**Kick-off: eight-rotor farm drone**

A growers' cooperative that services its own machines in a farm workshop wants an electric drone with eight rotors in one plane and propellers that fold. It will carry sprayers, seeders and cameras over plots too small or steep for a tractor. We plan 60 aircraft a year. Price matters, but so does being able to repair it: a middle-priced product.

What it has to do:

- Carry a 10 kg payload underneath. The cooperative's payload frames bolt up flat with four M4 screws, 256 mm apart across the aircraft and 110 mm fore and aft. Two 4 mm dowels locate them, one midway between the screws on each side. They need 320 mm of free height below that face.
- Supply the payload with 44 V at up to 10 A and one control signal, and give its electronics a flat place of 150 × 150 mm.
- Weigh no more than 15 kg ready to fly, so that the full load stays within the 25 kg class.
- Hover fully loaded for 8 minutes with a fifth of the charge left, and have at least twice the thrust that this hover needs.
- Sweep no more than 2.8 m across the turning rotors and stand no higher than 850 mm, for the take-off mat and the trailer.
- Let one person change the batteries in the field without tools and with the payload on.
- Let a broken arm be replaced with hand tools, with no soldering.
- Take firm landings on farm tracks at full load, and live with dust, dew and wet grass. It does not fly in rain.

Our shop mills and turns aluminium in small lots. It has no equipment for cutting carbon-fibre sheet.

**Design reasoning**

**What the rotors and the frame must carry**

The target take-off mass is 25 kg, but my parts add up to more: 16.0 kg plus 0.8 kg of wiring, against a budget of 14.8 kg. I size everything for 26.8 kg, or 263 N. Each rotor then hovers at 33 N. I take 90 N as its peak.

**1. Rotor size inside 2.8 m**

I choose 610 mm (24 inch) propellers on a 1,900 mm motor circle. They sweep 1,900 + 610 = 2,510 mm. Neighbouring axes are 727 mm apart, which leaves 117 mm between discs.

At the limit, 711 mm propellers would stand on a circle of 2,089 mm. They would save about 14% of the hover power, but the arms grow by 94 mm and motors and blades get heavier. Mass is the tighter target, so they lose.

**2. Direct drive**

- An outrunner gives 0.064 N m per ampere: 1.4 N m at its rated 22 A and 2.6 N m at 40 A. Torque follows thrust, so loaded hover needs 2.56 × 33/90 = 0.94 N m. No gearbox is needed.
- Two 6900 ball bearings carry the rotor. Thrust runs from the bell through the shaft's head, a circlip and the lower bearing into a shoulder of the base. The upper bearing slides on a preload spring.
- A 1.5 mm steel ring closes the magnets' flux at about 1.7 T (estimate).

**3. Blades that fold on a bolt**

At 5,850 rpm (613 rad/s) a 47 g blade with its centre 0.11 m out pulls 0.047 × 613² × 0.11 ≈ 1,940 N. An 8 mm shouldered bolt carries this through an 18 mm aluminium bush. The nylon eye round the bush has about 103 mm² of section, so it sees 19 MPa on average and, by estimate, 46 MPa beside the bush. That is the pull alone: whether damp nylon lasts under it, with the bending of each flight, has to be shown by endurance runs before release. A wave spring keeps a parked blade where it is put, and the hub's centre block stops the fold at 92° each way.

**4. Arms that come out**

Folding arms would need eight hinges that hold the root moment without play. The brief asks for replacement, not for folding arms, so each arm slides into a socket.

- The moment at the socket's mouth is 90 N × 0.796 m = 72 N m. In a 30 × 28 mm carbon tube (639 mm³) that is 112 MPa. A 25 × 23 mm tube would bend 1.8 times as far.
- A bonded sleeve supports the thin tube where the hub clamps it. A spring pin sets the rotor upright.
- One pinch screw and one sleeve screw hold the arm, and a plug carries its power and signal.

**5. A hub of two plates**

Since we cannot cut carbon sheet, the plates are 7075-T6 aluminium, 2 mm below and 1.5 mm above, 39 mm apart. The clamps between them turn the root moment into push and pull of about 72/0.041 ≈ 1,750 N in each plate. A hatch opens on the distribution board and the arm plugs.

**6. Speed controllers in the motor mounts**

Controllers in the hub would lie outside the propellers' wash. Each one lies instead in the hollow of its milled motor mount, under the propeller's wash. A gap pad leads its heat into the aluminium, and silicone potting keeps out dust and dew. The bay drains at its nose.

**7. Packs under the tail, payload ahead**

The payload's electronics need the tray and the avionics need the deck, so the packs hang in a folded cradle under the tail. They slide out backwards.

- Their 3.66 kg sits 152 mm aft (556 kg mm). The payload sits 53 mm forward (530 kg mm). Loaded, the aircraft balances.
- Empty, the centre of gravity lies 556/16.8 = 33 mm aft, and the rearmost thrust rises by at most 2 × 33/950 = 7%. I accept that.

**8. Legs for a tall payload**

Upright legs would stand 274 mm apart. Splayed by 15°, they give a track of 534 mm. Each skid half droops by 3° and acts as a spring, with 7.8 mm of travel before a rubber pad under the tee touches.

I estimate 400 N a cushion at that point, or 1,600 N in all, six times the weight. The 14 × 10 mm skid end then sees 400 × 162/199 = 325 MPa and the leg about 170 MPa at its socket. The skid end is the part to test first.

**9. Power and leads**

Two 22.2 V, 16 Ah packs in series give the payload's 44 V. All drives at their rating plus the payload draw 186 A, against 240 A from the packs. At peak they draw 330 A, against 480 A for 10 s.

Each arm has a 60 A fuse and the payload 15 A. The common path has none. Its leads are therefore clipped to posts above a rubber-edged hatch, and pulling either pack plug cuts all drives. A crushed lead could still start a fire, so each pack needs a fuse in its own lead. It must carry 330 A for 10 s and break the short-circuit current, which has to be found out first, at the 50.4 V of both charged packs (12 cells × 4.2 V). The arm leads lie in a loose twist inside the tubes, and the payload leads pass the lower plate in grommets.

**Making, at 60 aircraft a year**

- Hub plates: laser cut, anodised. Cradle: laser cut and folded from 5052, which takes a 2 mm inside bend.
- Clamps, mounts, motor plates, propeller hubs, leg sockets and tees: milled 6061. The mount takes five set-ups and we need 480 a year, so it is the piece to watch for cost.
- Motor bases, bells, sleeves, collars and mast fittings: turned 6061, with milling or drilling jigs where needed.
- Shafts: turned, hardened and ground 420 stainless.
- Blades: injection moulded in PA6-GF30, 480 of each hand. Two moulds are a real outlay at that number, but they give repeatable blades with the bush moulded in.
- Deck, its roof, controller plate and tray: routed phenolic laminate.
- Plug holder and GNSS housing: printed ASA.
- Bought: carbon tubes cut to length, wound stators with magnets, bearings, packs, connectors and avionics. The circuit boards are made to our own layout.

**Assembly**

1. Build each motor: lower bearing and spring into the base, the stator onto it, then the rotor, shim and circlip. Screw it to its plate.
2. Bond and pin the sleeve into the arm tube and clamp on the mount. Pass the controller's leads through the tube, screw the controller down, pot it and close the bay with the motor.
3. Screw clamps, cradle and hangers to the lower plate and set the leg blocks on it. Bring up the payload leads. Add the upper plate, then the legs.
4. Lower the distribution board through the hatch and connect the main leads. Slide in, plug in and pinch the arms.
5. Fit the deck with avionics and mast, screw on its roof and then the antennas, and fit the tray and rails.
6. Fit blades paired within 0.1 g, balance each rotor with putty in the bell, and strap in the packs.

**Check against the brief**

The model that follows has none of the three changes called for in section 9 and below, the pack fuses, the lighter build and the sealing of boards and bearings; all three hold up its release.

- 10 kg payload on the given pattern: met. M4 threads at 256 × 110 mm and two dowel holes.
- Free height of 320 mm: met. 382 mm standing, about 380 mm loaded.
- 44 V, 10 A and a signal: met.
- Flat place: met. 180 × 175 mm between the hangers, with the payload's plug on a loose lead above it.
- 15 kg ready to fly: missed, at 16.8 kg. With 10 kg it takes off at 26.8 kg. Where the 25 kg limit applies, it carries 8 kg. At least 1.8 kg, and whatever the pack fuses add, must come out, first from lighter motors and packs, which would use up spare thrust and hover time. How much they save, and the new balance, have to be worked out.
- 8 minutes: to be tested. At an estimated 80 A, 0.8 × 16 Ah lasts 9.6 minutes.
- Twice the hover thrust: 720/263 = 2.7 by calculation, on charged packs; the 90 N is to be tested on a stand, and so is the thrust that remains with a fifth of the charge.
- Sweep and height: met. 2,510 mm and 747 mm.
- Packs without tools, payload on: met. Three straps and two plugs.
- Arm change: met with hand tools and no soldering. Two screws free the arm, but the deck must come off first, and for the two rearmost arms the packs too.
- Firm landings: to be tested.
- Dust, dew and wet grass: to be tested. The motors are open for cooling, so their bearings must be the sealed kind (6900-2RS) instead of plain 6900. Dew would settle on bare avionics, so a 1.5 mm laminate roof stands 45 mm above the deck. With posts and screws it weighs 0.06 kg, and the 8 W made under it leave by its open sides. Mist can still drift in there, and drops can run down the radio's antenna onto its bare board. The distribution board also lies open under the hatch, at 44 V. Both boards need a protective lacquer.
- Price: not costed.

design.py (build123d, millimetres) builds the pieces and their assembly, and ends with product, the parts list, where each made piece names the folder of its shop programs. Its other words: bodies: what moves as one, the first standing still; joins: how the copies of a body hold; joints: a tree, each at 0 in the pose drawn; holds_by: the pair that keeps a setting, or hand, or load; stops: copies that meet at the end of a range; cables: drawn only; order: each copy with the way it comes from, and how far; show: about six seconds of the product at work; carries: the load of its use; yearly: how many are made in a year; spec: the ratings, loads, sizes and flows of such a product; drives: what moves each axis; tools: tool points with their payload; balances: it walks, flies, swims or balances. Part 1 of 4:

FILE: design.py
"""Eight-rotor farm drone: 1,900 mm motor circle, 24 inch folding propellers, 10 kg payload. The nose points to -y."""

import math
from functools import cache

from build123d import *


# ---------------------------------------------------------------- layout
ARMS = 8
ARM_ANGLES = [22.5 + 360 / ARMS * k for k in range(ARMS)]
NOSE_ARMS = (5, 6)  # these carry the orange mounts
MOTOR_R = 950
PROP_R = 305
PROP_ANGLES = (108, 168, 12, 68, 100, 160, 16, 76)
SWUNG = {(4, 1): 8, (7, 1): -8}
SPINS = (1, -1) * 4  # 1 is anticlockwise from above
CLEAR = {2.5: 2.9, 3: 3.4, 4: 4.5}  # clearance holes
PITCH = {2.5: 0.45, 3: 0.5, 4: 0.7, 5: 0.8, 6: 1}
SLIP, BOND, PRESS = 0.05, 0.15, 0.03  # on the diameter: push fit, glue line, interference
TUBE_PLAY = 0.1  # a clamp's bore over its carbon tube, which is ground to +/-0.05
PRINT_PLAY = 0.3  # a side, in a printed pocket
LEAD_IN = 0.5

# ---------------------------------------------------------------- pinch collars: mount, leg socket and tee
COLLAR_WALL, COLLAR_LAND, LAND_W, LEG_LUG, LUG_W = 2.5, 3.5, 6, 11, 14  # the wall thickens to a land on each side, where a locating screw seats
SLIT, SLIT_SAW_R, SLIT_SAW_OUT = 1.5, 25, 10
PINCH_IN, PINCH_SEAT = 5.4, 6.5  # the screw's axis from the lug's tip, and its head from the slit
PINCH_BORE = {3: 6, 4: 8}
LOCATE_HOLE = 3.2

# ---------------------------------------------------------------- landing gear
LEG_D, LEG_L, LEG_SPLAY, LEG_X, TUBE_WALL = 28, 454, 15, 137, 1
LEG_BORE = LEG_D + TUBE_PLAY
SOCKET_FLANGE, SOCKET_END, SOCKET_SEAT, SOCKET_THROAT = 14, 64, 18, 25
SOCKET_W, SOCKET_CORNER = 48, 5
SOCKET_OUTLINE = [(-26, 9), (-22, SOCKET_W / 2), (13, SOCKET_W / 2), (18, 9)]  # half of the flange
SOCKET_SCREWS = [(x, y) for x in (-15, 8) for y in (-19, 19)]
SOCKET_THREAD, SOCKET_PINCH, SOCKET_LOCATE, SOCKET_SLIT = 8.6, 55, 32, 41
BLOCK, BLOCK_WALL, BLOCK_GUSSET = (34, 48), 2.5, 11.5  # between the hub plates over each leg
TEE_BAR, TEE_L, TEE_BOTTOM, TEE_ROUND, TEE_UNDER, TEE_TOP, TEE_SEAT = 27, 80, -14.5, 6, 6, 56, 14
TEE_PINCH, TEE_LOCATE, TEE_SKID_SCREW, TEE_SLIT = 48, 28, 20, 39
TEE_BODY, TEE_END_D = 52, 25  # beyond its body the bar is round
TEE_PAD = (15, 48, 8)  # the bump stop under the tee
SKID_D, SKID_L, SKID_END_D, SKID_END_L = 20, 260, 14, 200
SKID_WALL, SKID_END_WALL, SKID_SEAT, SKID_DROOP = 1.5, 2, 2, 3  # each half of a skid slopes down from the tee, which gives it 8 mm of spring above the pad
SKID_TUBE_L = SKID_L / 2 - SKID_SEAT
SKID_COLLAR_D, SKID_COLLAR_L, SKID_PLUG, SKID_COLLAR_BORE, SKID_COLLAR_THROAT, SKID_COLLAR_NOSE = 23, 14, 25, 35, 10, 3
CUSHION_D, CUSHION_L, CUSHION_HOLE, CUSHION_BORE, CUSHION_ROUND = 32, 42, 13.2, 33, (7, 12)
LEG_REACH = SOCKET_SEAT + LEG_L + TEE_SEAT
SKID_TIP = SKID_L / 2 + SKID_COLLAR_L - SKID_COLLAR_BORE + SKID_END_L
SKID_DROP = (SKID_TIP - CUSHION_BORE + CUSHION_L - CUSHION_ROUND[1]) * math.sin(math.radians(SKID_DROOP))

# ---------------------------------------------------------------- hub
LOWER_T, UPPER_T, HUB_GAP = 2, 1.5, 39
LOWER_Z = CUSHION_D / 2 + (LEG_REACH + SKID_DROP) * math.cos(math.radians(LEG_SPLAY))
FLOOR_Z = LOWER_Z + LOWER_T
ARM_Z = FLOOR_Z + HUB_GAP / 2
UPPER_Z = FLOOR_Z + HUB_GAP
UPPER_TOP = UPPER_Z + UPPER_T
LOBE_R, LOBE_W, PLATE_CORNER = 157, 50, 6
HATCH_R, HATCH_CORNER, ACCESS_D = 86, 10, 7
EDGING_WALL, EDGING_GRIP, EDGING_BUTT = 1.2, 3, 1  # the rubber channel on the hatch's edge
CLAMP_R, CLAMP_L, CLAMP_W, CLAMP_RING, CLAMP_WAIST, CLAMP_WEB, CLAMP_CORNER = 122.5, 64, 48, 9, 36, 2.5, 2
CLAMP_WEB_HOLE = 22
CLAMP_LIP, CLAMP_THROAT, CLAMP_SCREW_Y, CLAMP_THREAD, CLAMP_SAW, INSIDE_R = 1, 25, 19.5, 10, (8, 38), 6.2
CLAMP_SCREW_X = (CLAMP_L - CLAMP_RING) / 2
CLAMP_HOLES = [(x, y) for x in (-CLAMP_SCREW_X, CLAMP_SCREW_X) for y in (-CLAMP_SCREW_Y, CLAMP_SCREW_Y)]  # the last one pinches
TUBE_D, TUBE_L = 30, 799
ARM_BORE = TUBE_D + TUBE_PLAY
TUBE_IN = CLAMP_R - CLAMP_L / 2 + CLAMP_RING
SLEEVE_L, SLEEVE_BORE, SLEEVE_STEP, SLEEVE_THROAT, SLEEVE_HEAD, SLEEVE_SCREW_HOLE = 70, 25.5, 10, 19, CLAMP_RING - CLAMP_LIP, 4.1
SLEEVE_PIN_D, SLEEVE_PIN_L, SLEEVE_PIN_AT, SLEEVE_PIN_SUNK = 3, 5, 6, 0.2  # spring pin ISO 8752

# ---------------------------------------------------------------- motor mount, about the rotor's axis on the tube's axis
MOUNT_END, MOUNT_BACK, MOUNT_TOP, MOUNT_BOTTOM, MOUNT_LUG = 48, -102, 10, -5, 8
MOUNT_SEAT = TUBE_IN + TUBE_L - MOTOR_R
MOUNT_END_W, MOUNT_W, MOUNT_WAIST, MOUNT_CORNER, MOUNT_ROUND = 44, 49, 30, 7, 3
MOUNT_PINCHES, MOUNT_PINCH_Z, MOUNT_LOCATE, EAR_L, EAR_FOOT = (-95, -66), 19, -80.5, 14, 17
MOUNT_TIP, MOUNT_SLIT_Z = TUBE_D / 2 + MOUNT_LUG, TUBE_D / 2 - 2
BAY, BAY_CORNER, BAY_FLOOR, BAY_NECK_W, BAY_NECK_IN, NOSE_WALL = (70, 45), 4.2, -2.5, 22, -45, 1.5
BAY_FILLET, POTTING_TOP, WIREWAY, WIREWAY_Z, WIREWAY_END = 2.2, 8, (20, 12), 3, -43  # the arm's plug passes the wireway
FIN_GROOVE, FIN_DEPTH, FIN_START, FIN_YS = 3, 1, -34, (-12, -6, 0, 6, 12)
LID_T, LID_GAP, LID_SCREWS, LID_THREAD = 3, 0.5, [(x, y) for x in (-40, 40) for y in (-15.5, 15.5)], 7
ESC, ESC_T, ESC_CORNER, ESC_BOSS_D, ESC_BOSS_H = (68, 43), 1.6, 3.5, 6, 2
ESC_TONGUE_W, ESC_TONGUE_ENDS, ESC_TONGUE_CORNER = 20, (-44, 45.5), 2
ESC_SCREWS = [(x, y) for x in (-30, 30) for y in (-17.5, 17.5)]
ESC_HOLE, ESC_LEAD_HOLE, ESC_INPUT_X, ESC_INPUT_Y, ESC_PHASE_X, ESC_PHASE_YS = 2.7, 2.6, -39.5, 5.5, 37.5, (-6, 0, 6)
CAN_D, CAN_L, CAN_XS, CAN_START = 8, 16, (-22.3, -13.3), 3.5  # four capacitors lie on the board
GAP_PAD, GAP_PAD_X = (24, 38, 2.5), 14
ESC_GROUPS = [((8.5, 1), (36, 38.5), 2), ((-4.6, 9.6), (5, 5), 3.6), ((-35.5, 0), (15, 21), 2.5), ((-17.8, 0), (15, 8), 8.4)]  # place, size and height of the parts on the board
ESC_GROUPS_BELOW = [((-17.8, -3.5), (15, 31.5), 1.3), ((-39.5, 0), (6.5, 17.5), 1.3)]
ESC_Z = BAY_FLOOR + ESC_BOSS_H
ESC_TOP = ESC_Z + ESC_T
MR60, MR60_NOSE, MR60_SOCKET_L, MR60_PLUG_L = (20, 8), 7, 14, 10  # three-pole motor connector of the MR60 class
ARM_LEAD_D, SIGNAL_LEAD_D, PHASE_LEAD_D = 4.2, 2.2, 3
NOSE_Z = ESC_TOP + MR60[1] / 2
MOTOR_Z = MOUNT_TOP + LID_T

# ---------------------------------------------------------------- motor, from the face of its base
BASE_D, BASE_T, BASE_EDGE, SPIGOT_D, SPIGOT_L = 66, 5, 2, 28, 2.5
BASE_PCD, BASE_NOTCH, BASE_NOTCH_R, BASE_NOTCH_CORNER = 38, (18, 28), 20, 3.5
STATOR_D, STATOR_H, STATOR_BORE, STATOR_Z, STATOR_SEAT_D = 62, 18, 30, 9, 34
SLOTS, POLES, YOKE_D, TOOTH_W, SHOE_T, SLOT_MOUTH = 24, 28, 38, 2.8, 1.4, 1.8
COIL_R, COIL_W, COIL_END = (20, 29.3), (4.8, 7), 3
BEARING_D, BEARING_W, BEARING_RINGS, BEARING_ZS, SHOULDER_D = 22, 6, (13.8, 14.3), (2.5, 21.5), 19  # ball bearing 6900
BEARING_SEAT_DS = (BEARING_D - 0.01, BEARING_D + 0.02)  # the lower bearing is pressed in and takes the thrust; the upper one slides on its spring
PRELOAD_SPRING = (21.6, 17.8, 0.3, 1.2)  # outside, bore, sheet and working height
BASE_TOP, SHOULDER_ZS = 28, (BEARING_ZS[0] + BEARING_W, BEARING_ZS[1] - PRELOAD_SPRING[3])
SHAFT_D, SHAFT_END, SHAFT_HEAD_D, SHAFT_HEAD_H, SHAFT_BORE = 10, -0.5, 14, 3, 7
JOURNAL_DS = (SHAFT_D - 0.01, SHAFT_D + 0.01)  # the rotor draws out of the lower bearing, and takes the upper one with it
CLIP_T, CLIP_GROOVE_D, CLIP_GROOVE_W, SHIM_T, SHIM_D, RACE_D = 1, 9.6, 1.1, 0.5, 14, 13.6  # circlip DIN 471
CLIP_TOP = BEARING_ZS[0] - SHIM_T
CLIP_GROOVE = (CLIP_TOP - CLIP_T, CLIP_TOP - CLIP_T + CLIP_GROOVE_W)  # the thrust lies on its lower flank
BELL_D, RING_BORE, RING_Z, RING_TOP, AIR_GAP, MAGNET_GAP, CAGE_H = 71, 68, 8, 30, 0.4, 1.2, 0.6  # the ring carries about 1.7 T
BELL_Z = BEARING_ZS[1] + BEARING_W
BELL_INSIDE_D, BELL_CEILING, BELL_RIM, BELL_CONE, BELL_TOP, NECK_D = 65, 31.5, 33, 37.5, 39.5, 34
BELL_VAULT_D, BELL_VAULT = 48, 33  # the ceiling steps up under the crown
WINDOWS, WINDOW_R, WINDOW_ANGLE, WINDOW_CORNER = 6, (19.5, 31), 40, 3
PROP_PCD = 23

# ---------------------------------------------------------------- propeller
PIVOT_X, PIVOT_D, EYE_R, EYE_T, EYE_LAND, EYE_EDGE, ROOT_T, ROOT_L, ROOT_DRAFT = 25.5, 8, 14, 11, 0.3, 1.2, 5.2, 14, 1
BUSH_D, BUSH_GROOVE_D, BUSH_GROOVE_W = 18, 17.4, 2
PROP_HUB_W, PROP_HUB_END_R, PROP_HUB_T, PROP_CAP_T, PROP_BLOCK_L, PROP_BLOCK_CORNER = 28, 9, 8, 3, 22, 2
PROP_HOLLOW_D, PROP_PILOT_L = 17, 4
WASHER_D, WASHER_BORE, WASHER_T, FRICTION_SPRING = 16, 8.4, 0.8, (14, 8.2, 0.15, 0.6)
PROP_GAP = EYE_T + 2 * WASHER_T + FRICTION_SPRING[3]
PIVOT_SEAT, BOLT_HEAD_D, BOLT_HEAD_H, BOLT_THREAD, BOLT_KEY, BOLT_KEY_DEPTH = 1.5, 13, 2, 5, 3, 3
BOLT_SHOULDER = PROP_CAP_T + PROP_GAP + PIVOT_SEAT
BOLT_L = PROP_CAP_T + PROP_GAP + PROP_HUB_T
BOLT_RELIEF_D, BOLT_RELIEF_W = 3.8, 1.5
BLADE_Z = BELL_TOP + PROP_HUB_T + WASHER_T + EYE_T / 2
FOLD = 92
CAMBER = 0.035
TRAILING_EDGE = 0.9  # blunt enough to fill in the mould
BLADE_ROWS = [  # radius, leading edge, trailing edge, blade angle, thickness, rise, share of airfoil in the section
    (35, 13.5, -13.5, 0, 5, 0, 0), (39, 13.5, -13.5, 0, 5, 0, 0), (47, 13, -14.5, 7, 5.2, 0, 0.3), (56, 12.5, -17.5, 15, 5.1, 0, 0.7),
    (68, 13, -25, 18, 4.6, 0, 1), (80, 14.5, -34, 18.5, 4.5, 0.2, 1), (88, 15, -38.5, 18.5, 4.4, 0.4, 1), (96, 15, -38, 18, 4.4, 0.5, 1),
    (108, 15, -36, 16.5, 4.3, 0.7, 1), (126, 15, -33, 14.5, 4.1, 1.1, 1), (150, 14.5, -29, 12, 3.8, 1.6, 1), (175, 14, -25.5, 10.5, 3.4, 2.2, 1),
    (200, 13.5, -22.5, 9, 3, 2.9, 1), (225, 12.5, -19.5, 8, 2.7, 3.6, 1), (250, 11, -17, 7.5, 2.3, 4.3, 1), (270, 9, -15, 7, 2, 4.9, 1),
    (284, 6.5, -14, 6.5, 1.8, 5.3, 1), (294, 2.5, -13.5, 6, 1.6, 5.6, 1), (301, -2.5, -13, 6, 1.4, 5.9, 1), (PROP_R, -7.5, -13, 6, 1.2, 6, 1)]

# ---------------------------------------------------------------- tray
HANGER_H, HANGER_T, HANGER_YS, HANGER_CORNER = 111, 6, (-85, 85), 5
HANGER_TOP_XS, HANGER_FOOT_XS, HANGER_THREAD = (109, 123), (103, 128), 9
HANGER_OUTLINE = [(96, 0), (134, 0), (134, 8), (146, 22), (146, 58), (128, HANGER_H - 8), (128, HANGER_H), (104, HANGER_H), (104, HANGER_H - 12), (107, HANGER_H - 32), (107, 28), (96, 9)]
HANGER_POCKET = [(107, 16), (135, 16), (142, 24), (142, 57), (127, HANGER_H - 16), (108, HANGER_H - 16), (111, HANGER_H - 32), (111, 27)]
HANGER_POCKET_DEPTH, KEY_WAY_D = 4.5, 9
TRAY_T, TRAY_W, TRAY_FRONT, TRAY_SIDE_END, TRAY_TAIL = 2, 266, -115, 93, ((97, 93), (90, 60), (60, 85))
TRAY_Z = LOWER_Z - HANGER_H - TRAY_T
RAIL_W, RAIL_H, RAIL_L, RAIL_ROUND, RAIL_Y = 12, 6, 210, 2, -13
RAIL_SCREW_SUNK = 0.3  # the heads lie below the face that the payload seats on
PAYLOAD_KG, PAYLOAD_Y = 10, -53  # it hangs under the rails, between the legs, and so far forward that it balances the packs
PAYLOAD_SCREW_YS, PAYLOAD_DOWEL_D = (PAYLOAD_Y - 55, PAYLOAD_Y + 55), 4  # two M4 threads and a dowel hole in each rail

# ---------------------------------------------------------------- packs, slung under the tail
PACK, PACK_ROUND, PACK_X, PACK_FRONT, PACK_GAP = (75, 190, 63), 4, 38, 57, 8
PACK_Z, PACK_TAIL = LOWER_Z - PACK_GAP - PACK[2], PACK_FRONT + PACK[1]
GUARD_T, GUARD_HOLE, GUARD_OUTLINE = 2.5, 8.5, [(82, 60), (82, 140), (44, 156)]
CRADLE_T, CRADLE_BEND, CRADLE_INSIDE, CRADLE_FLANGE_X, CRADLE_FLANGE_END, CRADLE_END = 2, 2, 84, 103, 115, PACK_TAIL
FOAM_T, FOAM_W, FOAM_L, FOAM_XS, LIP_FOAM_L = 2, 10, 180, (-69, -7, 7, 69), 110
CRADLE_LIP_Y, CRADLE_Z = PACK_FRONT - FOAM_T, PACK_Z - FOAM_T
CRADLE_FRONT = CRADLE_LIP_Y + CRADLE_BEND
CRADLE_H = LOWER_Z - CRADLE_Z
CRADLE_STEP, CRADLE_TAIL_H, CRADLE_LIP_W, CRADLE_LIP_H = 10, 40, 120, 16
CRADLE_SCREWS = [(x, y) for x in (-95, 95) for y in (70, 104)]
CRADLE_WINDOWS, CRADLE_WINDOW, CRADLE_WINDOW_CORNER = [(x, y) for x in (-PACK_X, PACK_X) for y in (108, 196)], (48, 72), 8
CRADLE_WALL_WINDOW = [(135, 12), (225, 12), (225, 32), (135, 47)]
STRAP_YS, STRAP_W, STRAP_T, STRAP_SLOT = (167, 220), 20, 1.2, (2.5, 22)
TAIL_STRAP_Y, TAIL_STRAP_Z = 238, 21
STRAP_X = PACK_X + PACK[0] / 2

# ---------------------------------------------------------------- pack plugs, on the tail of the upper plate, and payload leads
QS12, QS12_NOSE, QS12_PINS, QS12_L, MAIN_LEAD_D = (38, 18), 12, 19, 30, 8.5  # QS12-S connector, 6 AWG leads
HOLDER, HOLDER_Y, HOLDER_RISE, HOLDER_FOOT, HOLDER_CORNER = (44, 26, 27), 121, 14, 6, 3  # one of its two housings
HOLDER_SCREWS = [(x, HOLDER_Y + y) for x in (-9, 9) for y in (-7.5, 7.5)]
SENSOR, SENSOR_BORE, SENSOR_Y = (26, 2 * HOLDER_RISE, 10), 13, 103
LEAD_ANGLES = ARM_ANGLES[1:3]  # the plus and the minus lead cross the hatch's edge square, beside the rear arms' axes
P_CLIP_R, P_CLIP_REACH, P_CLIP_W, P_CLIP_T = 86.5, 10.5, 8, 1  # each lead's clip: its screw from the centre, its eye from the screw, its width and band
P_CLIP_AXIS = P_CLIP_T + MAIN_LEAD_D / 2
GROMMET_HOLE, GROMMET_BORE, GROMMET_RIM, GROMMET_LIP = 12, 7, 2.5, 2  # the outlet plug passes the bare hole
PAYLOAD_WAYS, PAYLOAD_LEAD_D = ((-96, 0), (0, -70)), 4  # power and control: both lie beside the board
TIE_T, TIE_W, TIE_HEAD = 1, 2.5, (3.6, 5, 4.7)
PAYLOAD_PLUG, PAYLOAD_PLUG_AT = (16, 9, 24), (-42, -16, LOWER_Z - 94)

# ---------------------------------------------------------------- distribution board, between the hub plates
PDB_R, PDB_T, PDB_CORNER, PDB_HOLE, SPACER_D, SPACER_L = 56, 2, 3, 3.2, 6, 10
PDB_SCREWS = [(x, y) for x in (-38, 38) for y in (-38, 38)]
PDB_Z = FLOOR_Z + SPACER_L
PDB_TOP = PDB_Z + PDB_T
XT60, XT60_NOSE, XT60_PINS, XT60_SOCKET_L, XT60_PLUG_L, XT60_MOUTH = (16, 8.4), 7, 7.2, 16, 9, 57  # XT60 connector
SOCKET_PINS_R, SOCKET_PIN_HOLE, PIN_PLAY, PIN_L = 50, 3, 0.2, 3
XT30, XT30_NOSE, XT30_PINS, XT30_PIN_HOLE, XT30_SOCKET_L, XT30_PLUG_L = (10.2, 5.2), 5.5, 5, 1.8, 12, 8  # XT30 connector, upright: the payload's outlet
TERMINAL, TERMINAL_AT = (13, 13, 10), ((12, 8), (-12, 8))  # plus, minus; each is turned toward its lead
TERMINAL_PINS, TERMINAL_PIN_HOLE = [(4.2 * i, 4.2 * j) for i in (0, -1, 1) for j in (0, -1, 1)], 2.2
LUG_D, LUG_T, LUG_HOLE, LUG_END, LUG_BARREL, LUG_BARREL_D, LUG_BORE = 12, 2, 6.4, 24, 11, 7.5, 5.5
COVER_WALL, COVER_Z, COVER_HOOD_Z, COVER_TOP, COVER_END = 1.5, 2, 8, 20, 26
LOCK_WASHER_D, LOCK_WASHER_T = 9.9, 1.6  # DIN 7980
PDB_PORTS = {"signals": (0, -27), "5 V": (19, -21), "sensor": (28, 14), "regulator": (28, -8), "payload": (-29.5, 7), "payload control": (0, -38)}

# ---------------------------------------------------------------- deck
POST_D, POST_L, POST_THREAD, POST_FLATS, POST_FLAT_L = 8, 34, 8, 7, 6
POSTS = [(x, y) for x in (-102, 102) for y in (-68, 68)] + [(-112, 0), (112, 0)]
DECK, DECK_T, DECK_CHAMFER = (240, 170), 3, 25
DECK_Z = UPPER_TOP + POST_L
DECK_TOP = DECK_Z + DECK_T
DECK_WAYS, DECK_WAY_D, DECK_WAY_BORE = [(-28, 6), (30, 22), (58, -20)], 14, 11  # for cables
DECK_WINDOWS, DECK_WINDOW = [(-68, 40), (58, 58)], (50, 30)
DECK_SLOT = (13, 5.5)  # under the mast, for its plug
FC_AT, FC_CARRIER, FC_CORE, FC_CORE_X, FC_H = (-46, -50), (94.5, 44.3, 17.3), 38.4, -26, 31
FC_PLATE, FC_PLATE_T, DAMPERS = (100, 66), DECK_T, [(x, y) for x in (-36, 36) for y in (-27, 27)]
DAMPER_H, DAMPER_D, DAMPER_HOLE, DAMPER_LIP_D, DAMPER_LIP = 6, 10, 6, 8, 1.5
FC_Z = DECK_TOP + DAMPER_H + FC_PLATE_T
LINK, LINK_AT, LINK_JACK_Y, SMA_D, SMA_L = (32, 46, 14), (0, 58), 12, 6.35, 5
ANTENNA_D, ANTENNA_L, ANTENNA_LEAN, ANTENNA_KNEE = 9, 88, 39, 12
RADIO, RADIO_AT, RADIO_JACK_X, WHIP_D, WHIP_L = (46, 26, 13), (86, 22), -18, 9, 62
RADIO_HEADER_X, RADIO_HEADER_H, PIGTAIL_D, PIGTAIL_R, PIGTAIL_RISE = 19, 3, 1.8, 9, 20  # the pigtail loops from the header to the antenna's jack
RECEIVER, RECEIVER_AT = (47, 25, 15), (-48, -56)
REGULATOR, REGULATOR_AT = (50, 30, 22), (56, -64)
SWITCH_AT, SWITCH_D, SWITCH_L, SWITCH_PITCH = (88, -28), 8, 12, 0.75
ROOF_T, ROOF_H, ROOF_WAY_D = 1.5, 45, 13  # the radio's antenna passes the hole
ROOF_Z = DECK_TOP + ROOF_H
ROOF_POSTS = [(-104, -46), (13, -76), (90, 42), (-34, 52)]
ROOF_OUTLINE = [(-96, -86), (20, -86), (20, -9), (-8, -9), (-8, 7), (112, 7), (112, 50), (32, 50), (32, 84), (-42, 84), (-42, 36), (-111, -30), (-111, -56), (-96, -62)]  # clear of the deck's screws, the switch, the mast and the link's antennas
PLUG_PITCH, PLUG_RIM, PLUG_H, PLUG_L, PLUG_DEPTH = 1.25, 2.5, 4.2, 7, 4  # JST GH
PLUG_WAYS = {"Output plug": 10, "GNSS plug": 7, "Signal plug": 6, "Serial plug": 5, "Switch plug": 4, "Receiver plug": 3, "Link plug": 2}
PLUG_SIZES = {**{name: (PLUG_PITCH * (ways - 1) + PLUG_RIM, PLUG_H) for name, ways in PLUG_WAYS.items()}, "Regulator plug": (7.9, 8.5)}  # the last is a JST VH
FOOT_D, FOOT_BASE, FOOT_CONE, FOOT_NECK_D, FOOT_H, FOOT_PCD, FOOT_THREAD = 30, 10, 40, 8, 50, 20, 6
MAST_D, MAST_BORE, MAST_L = 5, 3, 150
MAST_SEAT, MAST_FLAT, MAST_FLAT_L, FOOT_SET_Z, HEAD_SET_Z = 5, 2.2, 6, 7.5, 19.5  # set screws on two flats point the compass to the nose
HEAD_D, HEAD_T, HEAD_FLARE, HEAD_H = 18, 4, 5, 22
HEAD_SCREWS = [(-1.5, -6), (-1.5, 6)]  # off centre, so that the dish goes on one way only
GNSS_D, GNSS_DISH_H, GNSS_LID_H, GNSS_WALL, GNSS_EDGE = 70, 4.6, 7.4, 1.6, 3
GNSS_SCREW_R, GNSS_BOSS_D, GNSS_LEDGE_D, GNSS_BOARD_D, GNSS_LEDGE, GNSS_FLAT = 29, 6, 44, 50, 3.6, 23
MAST_Z = DECK_TOP + MAST_SEAT
HEAD_Z = MAST_Z + MAST_L - HEAD_H
GNSS_Z = HEAD_Z + HEAD_H

BASE = (Align.CENTER, Align.CENTER, Align.MIN)
CUT = Mode.SUBTRACT
CENTRE = [(0, 0)]


# ================================================================ features that several pieces share
def turned(x, y, angle):
    a = math.radians(angle)
    return x * math.cos(a) - y * math.sin(a), x * math.sin(a) + y * math.cos(a)


def circle_of(pcd, count, start=0):
    return [turned(pcd / 2, 0, start + 360 / count * k) for k in range(count)]


def mirrored(points):
    """Closes an outline that is symmetric about x = 0."""
    return [*points, *((-x, y) for x, y in reversed(points))]


def both_sides(points):
    """Closes an outline that is symmetric about y = 0."""
    return [*((x, -y) for x, y in points), *reversed(points)]


def boss(d, z0, z1, at=CENTRE, plane=Plane.XY, mode=Mode.ADD):
    with Locations(*(plane.location * Pos(x, y, min(z0, z1)) for x, y in at)):
        Cylinder(d / 2, abs(z1 - z0), align=BASE, mode=mode)


def hole(d, z0, z1, at=CENTRE, plane=Plane.XY):
    boss(d, z0, z1, at, plane, CUT)


def blind_thread(m, face, depth, at=CENTRE, plane=Plane.XY):
    """A tapped hole from the face (a negative depth runs down), and its core hole three pitches deeper."""
    hole(m, face, face + depth, at, plane)
    hole(m - PITCH[m], face, face + depth + math.copysign(3 * PITCH[m], depth), at, plane)


def outline(points, radius=0, plane=Plane.XY):
    with BuildSketch(plane) as sketch:
        Polygon(*points, align=None)
        if radius:
            fillet(sketch.vertices(), radius)
    return sketch.sketch


def rounded(size, radius, at=CENTRE, plane=Plane.XY):
    with BuildSketch(plane) as sketch:
        with Locations(*at):
            RectangleRounded(size[0], size[1], radius)
    return sketch.sketch


def spin(points):
    """Revolves a half section of (radius, z) about z."""
    revolve(outline(points, plane=Plane.XZ), Axis.Z)


def pull(sketch, z0, z1, mode=Mode.ADD):
    """Extrudes a sketch of the XY plane from z0 to z1."""
    extrude(sketch.moved(Pos(0, 0, z0)), z1 - z0, dir=(0, 0, 1), mode=mode)


def lead_in(d, z, way, plane=Plane.XY):
    """Chamfers the mouth of a bore that runs from z along way."""
    with Locations(plane.location * Pos(0, 0, z) * Rot(0 if way > 0 else 180, 0, 0)):
        Cone(d / 2 + LEAD_IN, d / 2, LEAD_IN, align=BASE, mode=CUT)


def countersink(d, z, at):
    """For an M3 screw that comes from below."""
    with Locations(*((x, y, z) for x, y in at)):
        Cone(d / 2, CLEAR[3] / 2, (d - CLEAR[3]) / 2, align=BASE, mode=CUT)


def collar_section(bore, tip, angle, plane=Plane.XY):
    """A round collar that runs out in a lug toward the angle, with a land on each side."""
    r, side = bore / 2 + COLLAR_WALL, land(bore)
    touch = 90 + math.degrees(math.atan2(LAND_W / 2, side) + math.acos(r / math.hypot(side, LAND_W / 2)))
    flats = both_sides([(-LAND_W / 2, side), (LAND_W / 2, side), (tip, LUG_W / 2)])
    with BuildSketch(plane) as sketch:
        with BuildLine():
            ThreePointArc(turned(r, 0, angle + touch), turned(-r, 0, angle), turned(r, 0, angle - touch))
            Polyline(turned(r, 0, angle - touch), *(turned(x, y, angle) for x, y in flats), turned(r, 0, angle + touch))
        make_face()
    return sketch.sketch


def pinch_holes(m, at, plane):
    """Counterbore and clearance on the plane's upper side of the slit, thread beyond it."""
    hole(PINCH_BORE[m], PINCH_SEAT, 30, at, plane)
    hole(CLEAR[m], 0, PINCH_SEAT, at, plane)
    hole(m, -20, 0, at, plane)


def saw_cut(start, end, plane):
    """The slit that a saw leaves when its centre runs from start to end."""
    with BuildSketch(plane) as sketch:
        SlotCenterPoint(((start[0] + end[0]) / 2, (start[1] + end[1]) / 2), end, 2 * SLIT_SAW_R)
    extrude(sketch.sketch, SLIT / 2, both=True, mode=CUT)


def locating_hole(bore, at, plane):
    """An M3 thread through one land of a collar."""
    hole(3, bore / 2 - 1, bore, at, plane)


def land(bore):
    return bore / 2 + COLLAR_LAND


# ================================================================ hub
def on_arms(points):
    return [turned(x, y, a) for a in ARM_ANGLES for x, y in points]


CLAMP_SCREWS, TOP_SCREWS, ARM_PINCHES = (on_arms([(CLAMP_R + x, y) for x, y in holes]) for holes in (CLAMP_HOLES, CLAMP_HOLES[:-1], CLAMP_HOLES[-1:]))
SLEEVE_SCREWS = on_arms([(CLAMP_R - CLAMP_SCREW_X, 0)])
LEG_SCREWS = [(side * (LEG_X + x), side * y) for side in (1, -1) for x, y in SOCKET_SCREWS]
HANGER_SCREWS = [(side * x, y) for side in (1, -1) for y in HANGER_YS for x in HANGER_TOP_XS]
TRAY_SCREWS = [[(side * x, y) for side in (1, -1) for y in HANGER_YS] for x in HANGER_FOOT_XS]  # inner, outer
P_CLIP_SCREWS = [turned(P_CLIP_R, 0, a) for a in LEAD_ANGLES]
FOOT_SCREWS = circle_of(FOOT_PCD, 3, 90)
DECK_DAMPERS = [(FC_AT[0] + x, FC_AT[1] + y) for x, y in DAMPERS]


def hub_outline():
    return outline(on_arms([(LOBE_R, -LOBE_W / 2), (LOBE_R, LOBE_W / 2)]), PLATE_CORNER)


def hatch_outline(wider=0.0):
    return outline(circle_of(2 * (HATCH_R + wider / math.cos(math.pi / ARMS)), ARMS), HATCH_CORNER + wider)


def make_lower_plate():
    """It is open under each clamp, which lightens and drains it."""
    with BuildPart() as plate:
        pull(hub_outline(), 0, LOWER_T)
        for angle in ARM_ANGLES:
            pull(clamp_window().moved(Rot(0, 0, angle) * Pos(CLAMP_R, 0, 0)), 0, LOWER_T, CUT)
        hole(CLEAR[3], 0, LOWER_T, HANGER_SCREWS + PDB_SCREWS)
        hole(CLEAR[4], 0, LOWER_T, CLAMP_SCREWS + SLEEVE_SCREWS + LEG_SCREWS + CRADLE_SCREWS)
        hole(GROMMET_HOLE, 0, LOWER_T, PAYLOAD_WAYS)
    return plate.part


def make_upper_plate():
    """The hatch opens on the power board and the arms' plugs, and a key reaches the hangers' screws through the small holes."""
    with BuildPart() as plate:
        pull(hub_outline(), 0, UPPER_T)
        pull(hatch_outline(), 0, UPPER_T, CUT)
        hole(CLEAR[3], 0, UPPER_T, POSTS + HOLDER_SCREWS + P_CLIP_SCREWS)
        hole(CLEAR[4], 0, UPPER_T, CLAMP_SCREWS + LEG_SCREWS)
        hole(ACCESS_D, 0, UPPER_T, HANGER_SCREWS)
    return plate.part


def make_hatch_edging():
    """It covers the cut edge and both faces beside it, all round; its ends meet at the nose."""
    with BuildPart() as edging:
        pull(hatch_outline(EDGING_GRIP), -EDGING_WALL, UPPER_T + EDGING_WALL)
        pull(hatch_outline(2 * EDGING_GRIP), 0, UPPER_T, CUT)
        pull(hatch_outline(), 0, UPPER_T)
        pull(hatch_outline(-EDGING_WALL), -EDGING_WALL, UPPER_T + EDGING_WALL, CUT)
        with Locations((0, -HATCH_R, -EDGING_WALL)):
            Box(EDGING_BUTT, HATCH_R, UPPER_T + 2 * EDGING_WALL, align=BASE, mode=CUT)
    return edging.part


def clamp_outline():
    with BuildSketch() as sketch:
        RectangleRounded(CLAMP_L, CLAMP_W, CLAMP_CORNER)
        with GridLocations(0, CLAMP_WAIST + CLAMP_W, 1, 2):
            RectangleRounded(CLAMP_L - 2 * CLAMP_RING, CLAMP_W, INSIDE_R, mode=CUT)
    return sketch.sketch


def clamp_window():
    return rounded((CLAMP_L - 2 * CLAMP_RING, CLAMP_WAIST - 2 * CLAMP_WEB), INSIDE_R)


def make_arm_clamp():
    """Two rings and two webs, which pass the arm's moment to the hub plates as push and pull; the arm slides in from +x."""
    top, end, pinch = HUB_GAP / 2, CLAMP_L / 2, CLAMP_HOLES[-1:]
    with BuildPart() as clamp:
        pull(clamp_outline(), -top, top)
        pull(clamp_window(), -top, top, CUT)
        hole(ARM_BORE, CLAMP_LIP - end, end, plane=Plane.YZ)
        hole(CLAMP_THROAT, -end, 0, plane=Plane.YZ)
        lead_in(ARM_BORE, end, -1, Plane.YZ)
        hole(CLAMP_WEB_HOLE, -CLAMP_W, CLAMP_W, plane=Plane.XZ)  # it lightens both webs, and the slit ends in it
        for side in (1, -1):
            blind_thread(4, side * top, -side * CLAMP_THREAD, CLAMP_HOLES[:-1])
        hole(CLEAR[4], 0, top, pinch)
        hole(4, -top, 0, pinch)
        hole(SLEEVE_SCREW_HOLE, -top, 0, [(-CLAMP_SCREW_X, 0)])
        saw_cut((CLAMP_L, CLAMP_SAW[1]), CLAMP_SAW, Plane.XY)
    return clamp.part


def make_root_sleeve():
    """Bonded in the tube, and pinned to it while the glue is wet: the pin sets the rotor upright.
    Its head stands in the clamp's inner ring, where a screw holds it against pull and twist; the arm's plug passes its throat."""
    plug, head, bore, throat = TUBE_D / 2 - TUBE_WALL - BOND / 2, (ARM_BORE - SLIP) / 2, SLEEVE_BORE / 2, SLEEVE_THROAT / 2
    with BuildPart() as sleeve:
        spin([(throat + 1, -SLEEVE_HEAD), (head - LEAD_IN, -SLEEVE_HEAD), (head, LEAD_IN - SLEEVE_HEAD), (head, 0), (plug, 0), (plug, SLEEVE_L - LEAD_IN), (plug - LEAD_IN, SLEEVE_L), (bore + LEAD_IN, SLEEVE_L),
              (bore, SLEEVE_L - LEAD_IN), (bore, SLEEVE_STEP), (throat, SLEEVE_STEP - (bore - throat) * math.tan(math.radians(20))), (throat, 1 - SLEEVE_HEAD)])
        hole(4, 0, TUBE_D, [(0, -CLAMP_RING / 2)], Plane.XZ)
        hole(SLEEVE_PIN_D, -TUBE_D, 0, [(0, SLEEVE_PIN_AT)], Plane.YZ)
    return sleeve.part


def carbon_tube(d, length, wall=TUBE_WALL, cross=()):
    with BuildPart() as tube:
        boss(d, 0, length)
        hole(d - 2 * wall, 0, length)
        for z in cross:
            hole(LOCATE_HOLE, 0, d, [(0, z)], Plane.YZ)
    return tube.part


def make_arm_tube():
    """Its two holes are drilled in one line."""
    with BuildPart() as tube:
        add(carbon_tube(TUBE_D, TUBE_L, cross=[MOTOR_R + MOUNT_LOCATE - TUBE_IN]))
        hole(SLEEVE_PIN_D, 0, TUBE_D, [(0, SLEEVE_PIN_AT)], Plane.YZ)
    return tube.part


def make_sleeve_pin(wall=0.6, taper=0.6, slot=0.36):
    with BuildPart() as pin:
        boss(SLEEVE_PIN_D, -SLEEVE_PIN_L, 0)
        chamfer(pin.edges().filter_by(GeomType.CIRCLE), taper, wall / 2)
        hole(SLEEVE_PIN_D - 2 * wall, -SLEEVE_PIN_L, 0)
        with Locations((0, -SLEEVE_PIN_D / 2, -SLEEVE_PIN_L / 2)):
            Box(slot, SLEEVE_PIN_D, SLEEVE_PIN_L, mode=CUT)
    return pin.part


# ================================================================ motor mount
ALONG_TUBE = Plane.YZ
MOUNT_SIDE = Plane.XZ


def mount_outline(back=0.0):
    points = [(back - MOUNT_END, MOUNT_END_W / 2), (-MOUNT_WAIST, MOUNT_W / 2), (MOUNT_WAIST, MOUNT_W / 2), (MOUNT_END, MOUNT_END_W / 2)]
    with BuildSketch() as sketch:
        Polygon(*both_sides(points), align=None)
        fillet(sketch.vertices().filter_by(lambda v: v.X > back - MOUNT_END + 1), MOUNT_CORNER)
    return sketch.sketch


def mount_bay(front=MOUNT_END + 10):
    """It is open through the nose, where the motor's socket lies."""
    with BuildSketch() as sketch:
        Rectangle(*BAY)
        with Locations(((BAY_NECK_IN + front) / 2, 0)):
            Rectangle(front - BAY_NECK_IN, BAY_NECK_W)
        fillet(sketch.vertices().filter_by(lambda v: abs(v.Y) > BAY_NECK_W), BAY_CORNER)
        fillet(sketch.vertices().filter_by(lambda v: abs(v.Y) < BAY_NECK_W / 2 + 1 and v.X < MOUNT_END - 1), BAY_FILLET)
    return sketch.sketch


def mount_floor():
    """The bay below the speed controller: it leaves a pad in each corner for the board's screws."""
    x, y = (v - ESC_BOSS_D / 2 for v in ESC_SCREWS[-1])
    with BuildSketch() as sketch:
        Rectangle(2 * x, BAY[1])
        Rectangle(BAY[0], 2 * y)
        with Locations(((BAY_NECK_IN + MOUNT_END - NOSE_WALL) / 2, 0)):
            Rectangle(MOUNT_END - NOSE_WALL - BAY_NECK_IN, ESC_TONGUE_W)
        fillet(sketch.vertices(), BAY_FILLET)
    return sketch.sketch


def ear_gaps():
    """The lug is cut away between and ahead of its two ears."""
    return [(x + EAR_L / 2, end) for x, end in zip(MOUNT_PINCHES, (MOUNT_PINCHES[1] - EAR_L / 2, -MOUNT_END))]


def make_motor_mount():
    """Pinch collar and hollow platform in one; the platform is the speed controller's case and heat sink."""
    with BuildPart() as mount:
        pull(mount_outline(), MOUNT_BOTTOM, MOUNT_TOP)
        fillet(mount.edges().group_by(Axis.Z)[0].filter_by(lambda e: e.center().X > 1 - MOUNT_END), MOUNT_ROUND)
        extrude(collar_section(TUBE_D, MOUNT_TIP, 90, ALONG_TUBE.offset(MOUNT_BACK)), -MOUNT_END - MOUNT_BACK, dir=(1, 0, 0))
        for start, end in ear_gaps():
            with Locations(((start + end) / 2, 0, EAR_FOOT)):
                Box(end - start, MOUNT_W, MOUNT_TIP, align=BASE, mode=CUT)
        pull(mount_bay(), ESC_Z, MOUNT_TOP, CUT)
        pull(mount_floor(), BAY_FLOOR, ESC_Z, CUT)
        with BuildSketch(Plane.XY.offset(MOUNT_BOTTOM)):
            with Locations(*[(FIN_START + MOUNT_END, y) for y in FIN_YS]):
                SlotCenterToCenter(2 * MOUNT_END, FIN_GROOVE)
        extrude(amount=FIN_DEPTH, mode=CUT)
        hole(ARM_BORE, MOUNT_BACK, MOUNT_SEAT, plane=ALONG_TUBE)
        lead_in(ARM_BORE, MOUNT_BACK, 1, ALONG_TUBE)
        with BuildSketch(ALONG_TUBE.offset(MOUNT_SEAT)):
            with Locations((0, WIREWAY_Z)):
                SlotOverall(*WIREWAY)
        extrude(amount=WIREWAY_END - MOUNT_SEAT, mode=CUT)
        with Locations(((MOUNT_BACK - MOUNT_END) / 2, 0, MOUNT_SLIT_Z)):
            Box(-MOUNT_END - MOUNT_BACK, SLIT, MOUNT_TIP, align=BASE, mode=CUT)
        pinch_holes(3, [(x, MOUNT_PINCH_Z) for x in MOUNT_PINCHES], MOUNT_SIDE)
        locating_hole(TUBE_D, [(MOUNT_LOCATE, 0)], MOUNT_SIDE)
        blind_thread(3, MOUNT_TOP, -LID_THREAD, LID_SCREWS)
        hole(2.5, MOUNT_BOTTOM, ESC_Z, ESC_SCREWS)
    return mount.part


BASE_SCREWS = circle_of(BASE_PCD, 4, 45)
COUNTERSINK_D = 6.72  # ISO 10642 M3
RAIL_COUNTERSINK_D = COUNTERSINK_D + 2 * RAIL_SCREW_SUNK


def make_motor_plate():
    with BuildPart() as plate:
        pull(mount_outline(LID_GAP), 0, LID_T)
        hole(SPIGOT_D, 0, LID_T)
        lead_in(SPIGOT_D, LID_T, -1)
        hole(CLEAR[3], 0, LID_T, LID_SCREWS + BASE_SCREWS)
        countersink(COUNTERSINK_D, 0, BASE_SCREWS)
    return plate.part


def controller_outline():
    with BuildSketch() as sketch:
        RectangleRounded(*ESC, ESC_CORNER)
        with Locations((sum(ESC_TONGUE_ENDS) / 2, 0)):
            Rectangle(ESC_TONGUE_ENDS[1] - ESC_TONGUE_ENDS[0], ESC_TONGUE_W)
        fillet(sketch.vertices().filter_by(lambda v: abs(v.Y) < ESC_TONGUE_W / 2 + 1), ESC_TONGUE_CORNER)
    return sketch.sketch


ESC_INPUTS, ESC_PHASES = [(ESC_INPUT_X, ESC_INPUT_Y), (ESC_INPUT_X, -ESC_INPUT_Y)], [(ESC_PHASE_X, y) for y in ESC_PHASE_YS]


def make_speed_controller():
    """The arm's leads are soldered to its rear tongue on the bench, and the motor's socket to its front one."""
    with BuildPart() as board:
        pull(controller_outline(), 0, ESC_T)
        hole(ESC_HOLE, 0, ESC_T, ESC_SCREWS)
        hole(ESC_LEAD_HOLE, 0, ESC_T, ESC_INPUTS + ESC_PHASES)
    return board.part

def make_potting():
    """Poured between dams of tape at the nose and the wireway. It seals the board and holds its leads; what water stands on it runs off by the nose."""
    with BuildPart() as potting:
        pull(mount_bay(MOUNT_END), ESC_Z, POTTING_TOP)
        pull(mount_floor(), BAY_FLOOR, ESC_Z)
        pull(controller_outline(), ESC_Z, ESC_TOP, CUT)
        pull(rounded(GAP_PAD, 2, [(GAP_PAD_X, 0)]), BAY_FLOOR, ESC_Z, CUT)
        for at, size, height in ESC_GROUPS:
            pull(rounded(size, 0.5, [at]), ESC_TOP, ESC_TOP + height, CUT)
        for at, size, height in ESC_GROUPS_BELOW:
            pull(rounded(size, 0.5, [at]), ESC_Z - height, ESC_Z, CUT)
        hole(ESC_LEAD_HOLE, BAY_FLOOR, ESC_Z, ESC_PHASES)
        hole(CAP_HEADS[2.5][0], ESC_TOP, ESC_TOP + 2.5, ESC_SCREWS)
        with Locations((MOUNT_END, 0, ESC_TOP)):
            Box(MR60_SOCKET_L, *MR60, align=(Align.MAX, Align.CENTER, Align.MIN), mode=CUT)
        for side in (1, -1):
            hole(CAN_D, side * CAN_START, side * (CAN_START + CAN_L), [(x, ESC_TOP + CAN_D / 2 + 0.3) for x in CAN_XS], Plane.XZ)
        for d, y in ((ARM_LEAD_D, ESC_INPUT_Y), (ARM_LEAD_D, -ESC_INPUT_Y), (SIGNAL_LEAD_D, 0)):
            hole(d + 0.2, BAY_NECK_IN, ESC_INPUT_X + 1, [(y, ESC_TOP + d / 2)], ALONG_TUBE)
    return potting.part


def make_gap_pad():
    """The board squeezes it by a fifth."""
    with BuildPart() as pad:
        box_unit(GAP_PAD, 2)
    return pad.part


# ================================================================ motor
def base_notches():
    with BuildSketch() as sketch:
        with PolarLocations(BASE_NOTCH_R + BASE_NOTCH[0] / 2, 4):
            RectangleRounded(*BASE_NOTCH, BASE_NOTCH_CORNER)
    return sketch.sketch


def make_motor_base():
    """The notches let the cooling air in and the phase leads out."""
    (lower, upper), (low, high) = (d / 2 for d in BEARING_SEAT_DS), SHOULDER_ZS
    tube, spigot, top = (STATOR_BORE - SLIP) / 2, (SPIGOT_D - SLIP) / 2, BASE_TOP
    with BuildPart() as base:
        spin([(lower + LEAD_IN, -SPIGOT_L), (spigot - LEAD_IN, -SPIGOT_L), (spigot, LEAD_IN - SPIGOT_L), (spigot, 0), (BASE_D / 2 - BASE_EDGE, 0), (BASE_D / 2, BASE_EDGE), (BASE_D / 2, BASE_T),
              (STATOR_SEAT_D / 2, BASE_T), (STATOR_SEAT_D / 2, STATOR_Z), (tube, STATOR_Z), (tube, top - LEAD_IN), (tube - LEAD_IN, top), (upper + LEAD_IN, top), (upper, top - LEAD_IN),
              (upper, high), (SHOULDER_D / 2, high), (SHOULDER_D / 2, low), (lower, low), (lower, LEAD_IN - SPIGOT_L)])
        pull(base_notches(), 0, BASE_T, CUT)
        hole(3, 0, BASE_T, BASE_SCREWS)
    return base.part


def make_stator_core():
    with BuildPart() as core:
        with BuildSketch():
            Circle(STATOR_D / 2)
            Circle(STATOR_D / 2 - SHOE_T, mode=CUT)
            with PolarLocations(STATOR_D / 2, SLOTS, 180 / SLOTS):
                Rectangle(4 * SHOE_T, SLOT_MOUTH, mode=CUT)
            Circle(YOKE_D / 2)
            with PolarLocations((YOKE_D + STATOR_D) / 4 - 0.5, SLOTS):
                Rectangle((STATOR_D - YOKE_D) / 2, TOOTH_W)
            Circle(STATOR_BORE / 2, mode=CUT)
        extrude(amount=STATOR_H)
    return core.part


def make_stator_winding():
    """One coil round each tooth, and the links between them under the core."""
    coil = [(COIL_R[0], -COIL_W[0] / 2), (COIL_R[1], -COIL_W[1] / 2), (COIL_R[1], COIL_W[1] / 2), (COIL_R[0], COIL_W[0] / 2)]
    with BuildPart() as winding:
        with BuildSketch(Plane.XY.offset(-COIL_END)):
            with PolarLocations(0, SLOTS):
                Polygon(*coil, align=None)
        extrude(amount=STATOR_H + 2 * COIL_END)
        with PolarLocations(sum(COIL_R) / 2, SLOTS):
            Box(COIL_R[1] - COIL_R[0] + 1, TOOTH_W, STATOR_H, align=BASE, mode=CUT)
        boss(2 * COIL_R[0] + 2, -COIL_END, -1)
        hole(YOKE_D, -COIL_END, -1)
    return winding.part


def make_bearing_inner():
    with BuildPart() as ring:
        boss(BEARING_RINGS[0], 0, BEARING_W)
        hole(SHAFT_D, 0, BEARING_W)
    return ring.part


def make_bearing_outer():
    with BuildPart() as ring:
        boss(BEARING_D, 0, BEARING_W)
        chamfer(ring.edges().filter_by(GeomType.CIRCLE), 0.3)
        hole(BEARING_RINGS[1], 0, BEARING_W)
    return ring.part


def make_motor_shaft():
    """Its head takes the thrust from the bell and centres the propeller hub."""
    (r, upper), seat, head, top = (d / 2 for d in JOURNAL_DS), (SHAFT_D + PRESS) / 2, (SHAFT_HEAD_D - SLIP) / 2, BELL_TOP + SHAFT_HEAD_H
    with BuildPart() as shaft:
        spin([(0, SHAFT_END), (r - LEAD_IN, SHAFT_END), (r, SHAFT_END + LEAD_IN), (r, CLIP_GROOVE[0]), (CLIP_GROOVE_D / 2, CLIP_GROOVE[0]), (CLIP_GROOVE_D / 2, CLIP_GROOVE[1]), (r, CLIP_GROOVE[1]),
              (r, BEARING_ZS[1] - 1), (upper, BEARING_ZS[1]), (upper, BELL_Z), (seat, BELL_Z + 1), (seat, BELL_TOP), (head, BELL_TOP), (head, top - LEAD_IN), (head - LEAD_IN, top), (0, top)])
        hole(SHAFT_BORE, SHAFT_END, top)
        fillet(shaft.edges().filter_by(GeomType.CIRCLE).filter_by_position(Axis.Z, BELL_TOP, BELL_TOP).sort_by(SortBy.RADIUS)[0], LEAD_IN)
    return shaft.part


def bell_windows():
    with BuildSketch() as window:
        Circle(WINDOW_R[1])
        Circle(WINDOW_R[0], mode=CUT)
        Polygon((0, 0), turned(BELL_D, 0, -WINDOW_ANGLE / 2), turned(BELL_D, 0, WINDOW_ANGLE / 2), align=None, mode=Mode.INTERSECT)
        fillet(window.vertices().filter_by(lambda v: abs(v.Y) > 1), WINDOW_CORNER)
    with BuildSketch() as sketch:
        with PolarLocations(0, WINDOWS):
            add(window.sketch)
    return sketch.sketch


PROP_SCREWS = circle_of(PROP_PCD, 4, 45)


def make_bell():
    r, spigot = SHAFT_D / 2, (RING_BORE - SLIP) / 2
    with BuildPart() as bell:
        spin([(r, BELL_Z), (RACE_D / 2, BELL_Z), (RACE_D / 2, BELL_VAULT), (BELL_VAULT_D / 2, BELL_VAULT), (BELL_VAULT_D / 2, BELL_CEILING), (BELL_INSIDE_D / 2, BELL_CEILING),
              (BELL_INSIDE_D / 2, BELL_Z), (spigot - LEAD_IN, BELL_Z), (spigot, BELL_Z + LEAD_IN), (spigot, RING_TOP),
              (BELL_D / 2, RING_TOP), (BELL_D / 2, BELL_RIM), (NECK_D / 2, BELL_CONE), (NECK_D / 2, BELL_TOP), (r + LEAD_IN, BELL_TOP), (r, BELL_TOP - LEAD_IN)])
        pull(bell_windows(), BELL_CEILING, BELL_TOP, CUT)
        hole(3, BELL_VAULT, BELL_TOP, PROP_SCREWS)
    return bell.part


def make_flux_ring():
    inner, outer = RING_BORE / 2, BELL_D / 2
    with BuildPart() as ring:
        spin([(inner, RING_Z), (outer - LEAD_IN, RING_Z), (outer, RING_Z + LEAD_IN), (outer, RING_TOP), (inner + LEAD_IN, RING_TOP), (inner, RING_TOP - LEAD_IN)])
    return ring.part


def make_magnet_set():
    """28 arc magnets on their spacing comb."""
    with BuildPart() as magnets:
        boss(RING_BORE - BOND, -CAGE_H, STATOR_H)
        hole(STATOR_D + 2 * AIR_GAP, -CAGE_H, STATOR_H)
        with PolarLocations(RING_BORE / 2, POLES):
            Box(RING_BORE - STATOR_D + 2, MAGNET_GAP, STATOR_H, align=BASE, mode=CUT)
    return magnets.part


def flat_ring(d, bore, t):
    with BuildPart() as ring:
        boss(d, 0, t)
        hole(bore, 0, t)
    return ring.part


def make_shim():
    return flat_ring(SHIM_D, SHAFT_D + 0.1, SHIM_T)


def wave_spring(outside, bore, t, height, waves=3):
    """Drawn at its working height."""
    rise = (height - t) / 2
    rims = [Edge.make_spline([(*turned(d / 2, 0, a), rise + rise * math.cos(math.radians(waves * a))) for a in range(0, 360, 10)], periodic=True) for d in (bore, outside)]
    with BuildPart() as spring:
        extrude(Face.make_surface_from_curves(*rims), t, dir=(0, 0, 1))
    return spring.part


def make_preload_spring():
    """Free, it stands 2.06 high."""
    return wave_spring(*PRELOAD_SPRING)


def make_circlip(width=1.8, lug=3.3, lug_w=3, gap=2.4, eye=1.5):
    """DIN 471, 10 x 1."""
    inner, across = CLIP_GROOVE_D / 2, (gap + lug_w) / 2
    with BuildPart() as clip:
        with BuildSketch():
            with Locations((0, 0.2 * width)):
                Circle(inner + 0.8 * width)
            with Locations((-across, -0.6 * inner), (across, -0.6 * inner)):
                Rectangle(lug_w, inner + lug, align=(Align.CENTER, Align.MAX))
            Circle(inner + lug, mode=Mode.INTERSECT)
            Circle(inner, mode=CUT)
            Rectangle(gap, inner + 2 * lug, align=(Align.CENTER, Align.MAX), mode=CUT)
            with Locations(*[(x, -math.sqrt((inner + lug - eye) ** 2 - across**2)) for x in (-across, across)]):
                Circle(eye / 2, mode=CUT)
        extrude(amount=CLIP_T)
    return clip.part


# ================================================================ propeller
PIVOTS = [(PIVOT_X, 0), (-PIVOT_X, 0)]


def prop_hub_outline():
    half, side = PROP_BLOCK_L / 2, PROP_HUB_W / 2
    touch = math.degrees(math.atan2(side, half - PIVOT_X) - math.acos(PROP_HUB_END_R / math.hypot(side, half - PIVOT_X)))
    x, y = turned(PROP_HUB_END_R, 0, touch)
    with BuildSketch() as sketch:
        with BuildLine():
            for s in (1, -1):
                ThreePointArc((s * (PIVOT_X + x), -s * y), (s * (PIVOT_X + PROP_HUB_END_R), 0), (s * (PIVOT_X + x), s * y))
                Polyline((s * (PIVOT_X + x), s * y), (s * half, s * side), (-s * half, s * side), (-s * (PIVOT_X + x), s * y))
        make_face()
    return sketch.sketch


def make_prop_hub():
    """The centre block spaces the cap and stops the folded blades."""
    top = PROP_HUB_T + PROP_GAP
    with BuildPart() as hub:
        pull(prop_hub_outline(), 0, PROP_HUB_T)
        pull(rounded((PROP_BLOCK_L, PROP_HUB_W), PROP_BLOCK_CORNER), PROP_HUB_T, top)
        hole(SHAFT_HEAD_D, 0, top)
        hole(PROP_HOLLOW_D, PROP_PILOT_L, top)
        lead_in(SHAFT_HEAD_D, 0, 1)
        hole(CLEAR[3], 0, top, PROP_SCREWS)
        hole(BOLT_THREAD, 0, PROP_HUB_T, PIVOTS)
        hole(PIVOT_D, PROP_HUB_T - PIVOT_SEAT, PROP_HUB_T, PIVOTS)
    return hub.part


def make_prop_cap():
    with BuildPart() as cap:
        pull(prop_hub_outline(), 0, PROP_CAP_T)
        chamfer(cap.edges().group_by(Axis.Z)[-1], LEAD_IN)
        hole(CLEAR[3], 0, PROP_CAP_T, PROP_SCREWS)
        hole(PIVOT_D, 0, PROP_CAP_T, PIVOTS)
    return cap.part


def hex_socket(af, top, depth):
    with BuildSketch() as sketch:
        RegularPolygon(af / 2, 6, major_radius=False)
    pull(sketch.sketch, top - depth, top, CUT)


def make_blade_bolt():
    """Its shoulder is screwed tight into the hub's seat and bears the blade's pull of 2,000 N; the wave washer alone sets the friction."""
    head, r, thread, neck = BOLT_HEAD_D / 2, (PIVOT_D - SLIP) / 2, BOLT_THREAD / 2, -BOLT_SHOULDER - BOLT_RELIEF_W
    with BuildPart() as bolt:
        spin([(0, -BOLT_L), (thread - 0.6, -BOLT_L), (thread, 0.6 - BOLT_L), (thread, neck), (BOLT_RELIEF_D / 2, neck), (BOLT_RELIEF_D / 2, -BOLT_SHOULDER), (r - 0.3, -BOLT_SHOULDER), (r, 0.3 - BOLT_SHOULDER),
              (r, 0), (head, 0), (head, BOLT_HEAD_H - 1), (head - 1, BOLT_HEAD_H), (0, BOLT_HEAD_H)])
        hex_socket(BOLT_KEY, BOLT_HEAD_H, BOLT_KEY_DEPTH)
        hole(BOLT_KEY, BOLT_HEAD_H - BOLT_KEY_DEPTH - 1, BOLT_HEAD_H)
    return bolt.part


def blade_point(row, s, side, hand):
    """A point of a section: s runs from 0 at the leading edge to 1, side is 1 on top, -1 below and 0 on the camber line."""
    r, lead, trail, angle, thick, rise, foil = row
    y = lead + (trail - lead) * s
    airfoil = 5 * (0.2969 * s**0.5 - 0.126 * s - 0.3516 * s**2 + 0.2843 * s**3 - 0.1036 * s**4)
    oval = math.sqrt(s * (1 - s))
    half = (thick - 0.5 * TRAILING_EDGE) * (foil * airfoil + (1 - foil) * oval) + TRAILING_EDGE / 2 * s**0.5
    camber = foil * CAMBER * (lead - trail) * 4 * s * (1 - s)
    return Vector(r - PIVOT_X, hand * y, rise + y * math.tan(math.radians(angle)) + camber + side * half)


def blade_section(row, hand, count=10):
    points = [blade_point(row, (1 - math.cos(math.pi * k / count)) / 2, math.copysign(1, k), hand) for k in range(-count, count + 1)]
    return Face(Wire([Edge.make_spline(points, parameters=list(range(len(points)))), Edge.make_line(points[-1], points[0])]))
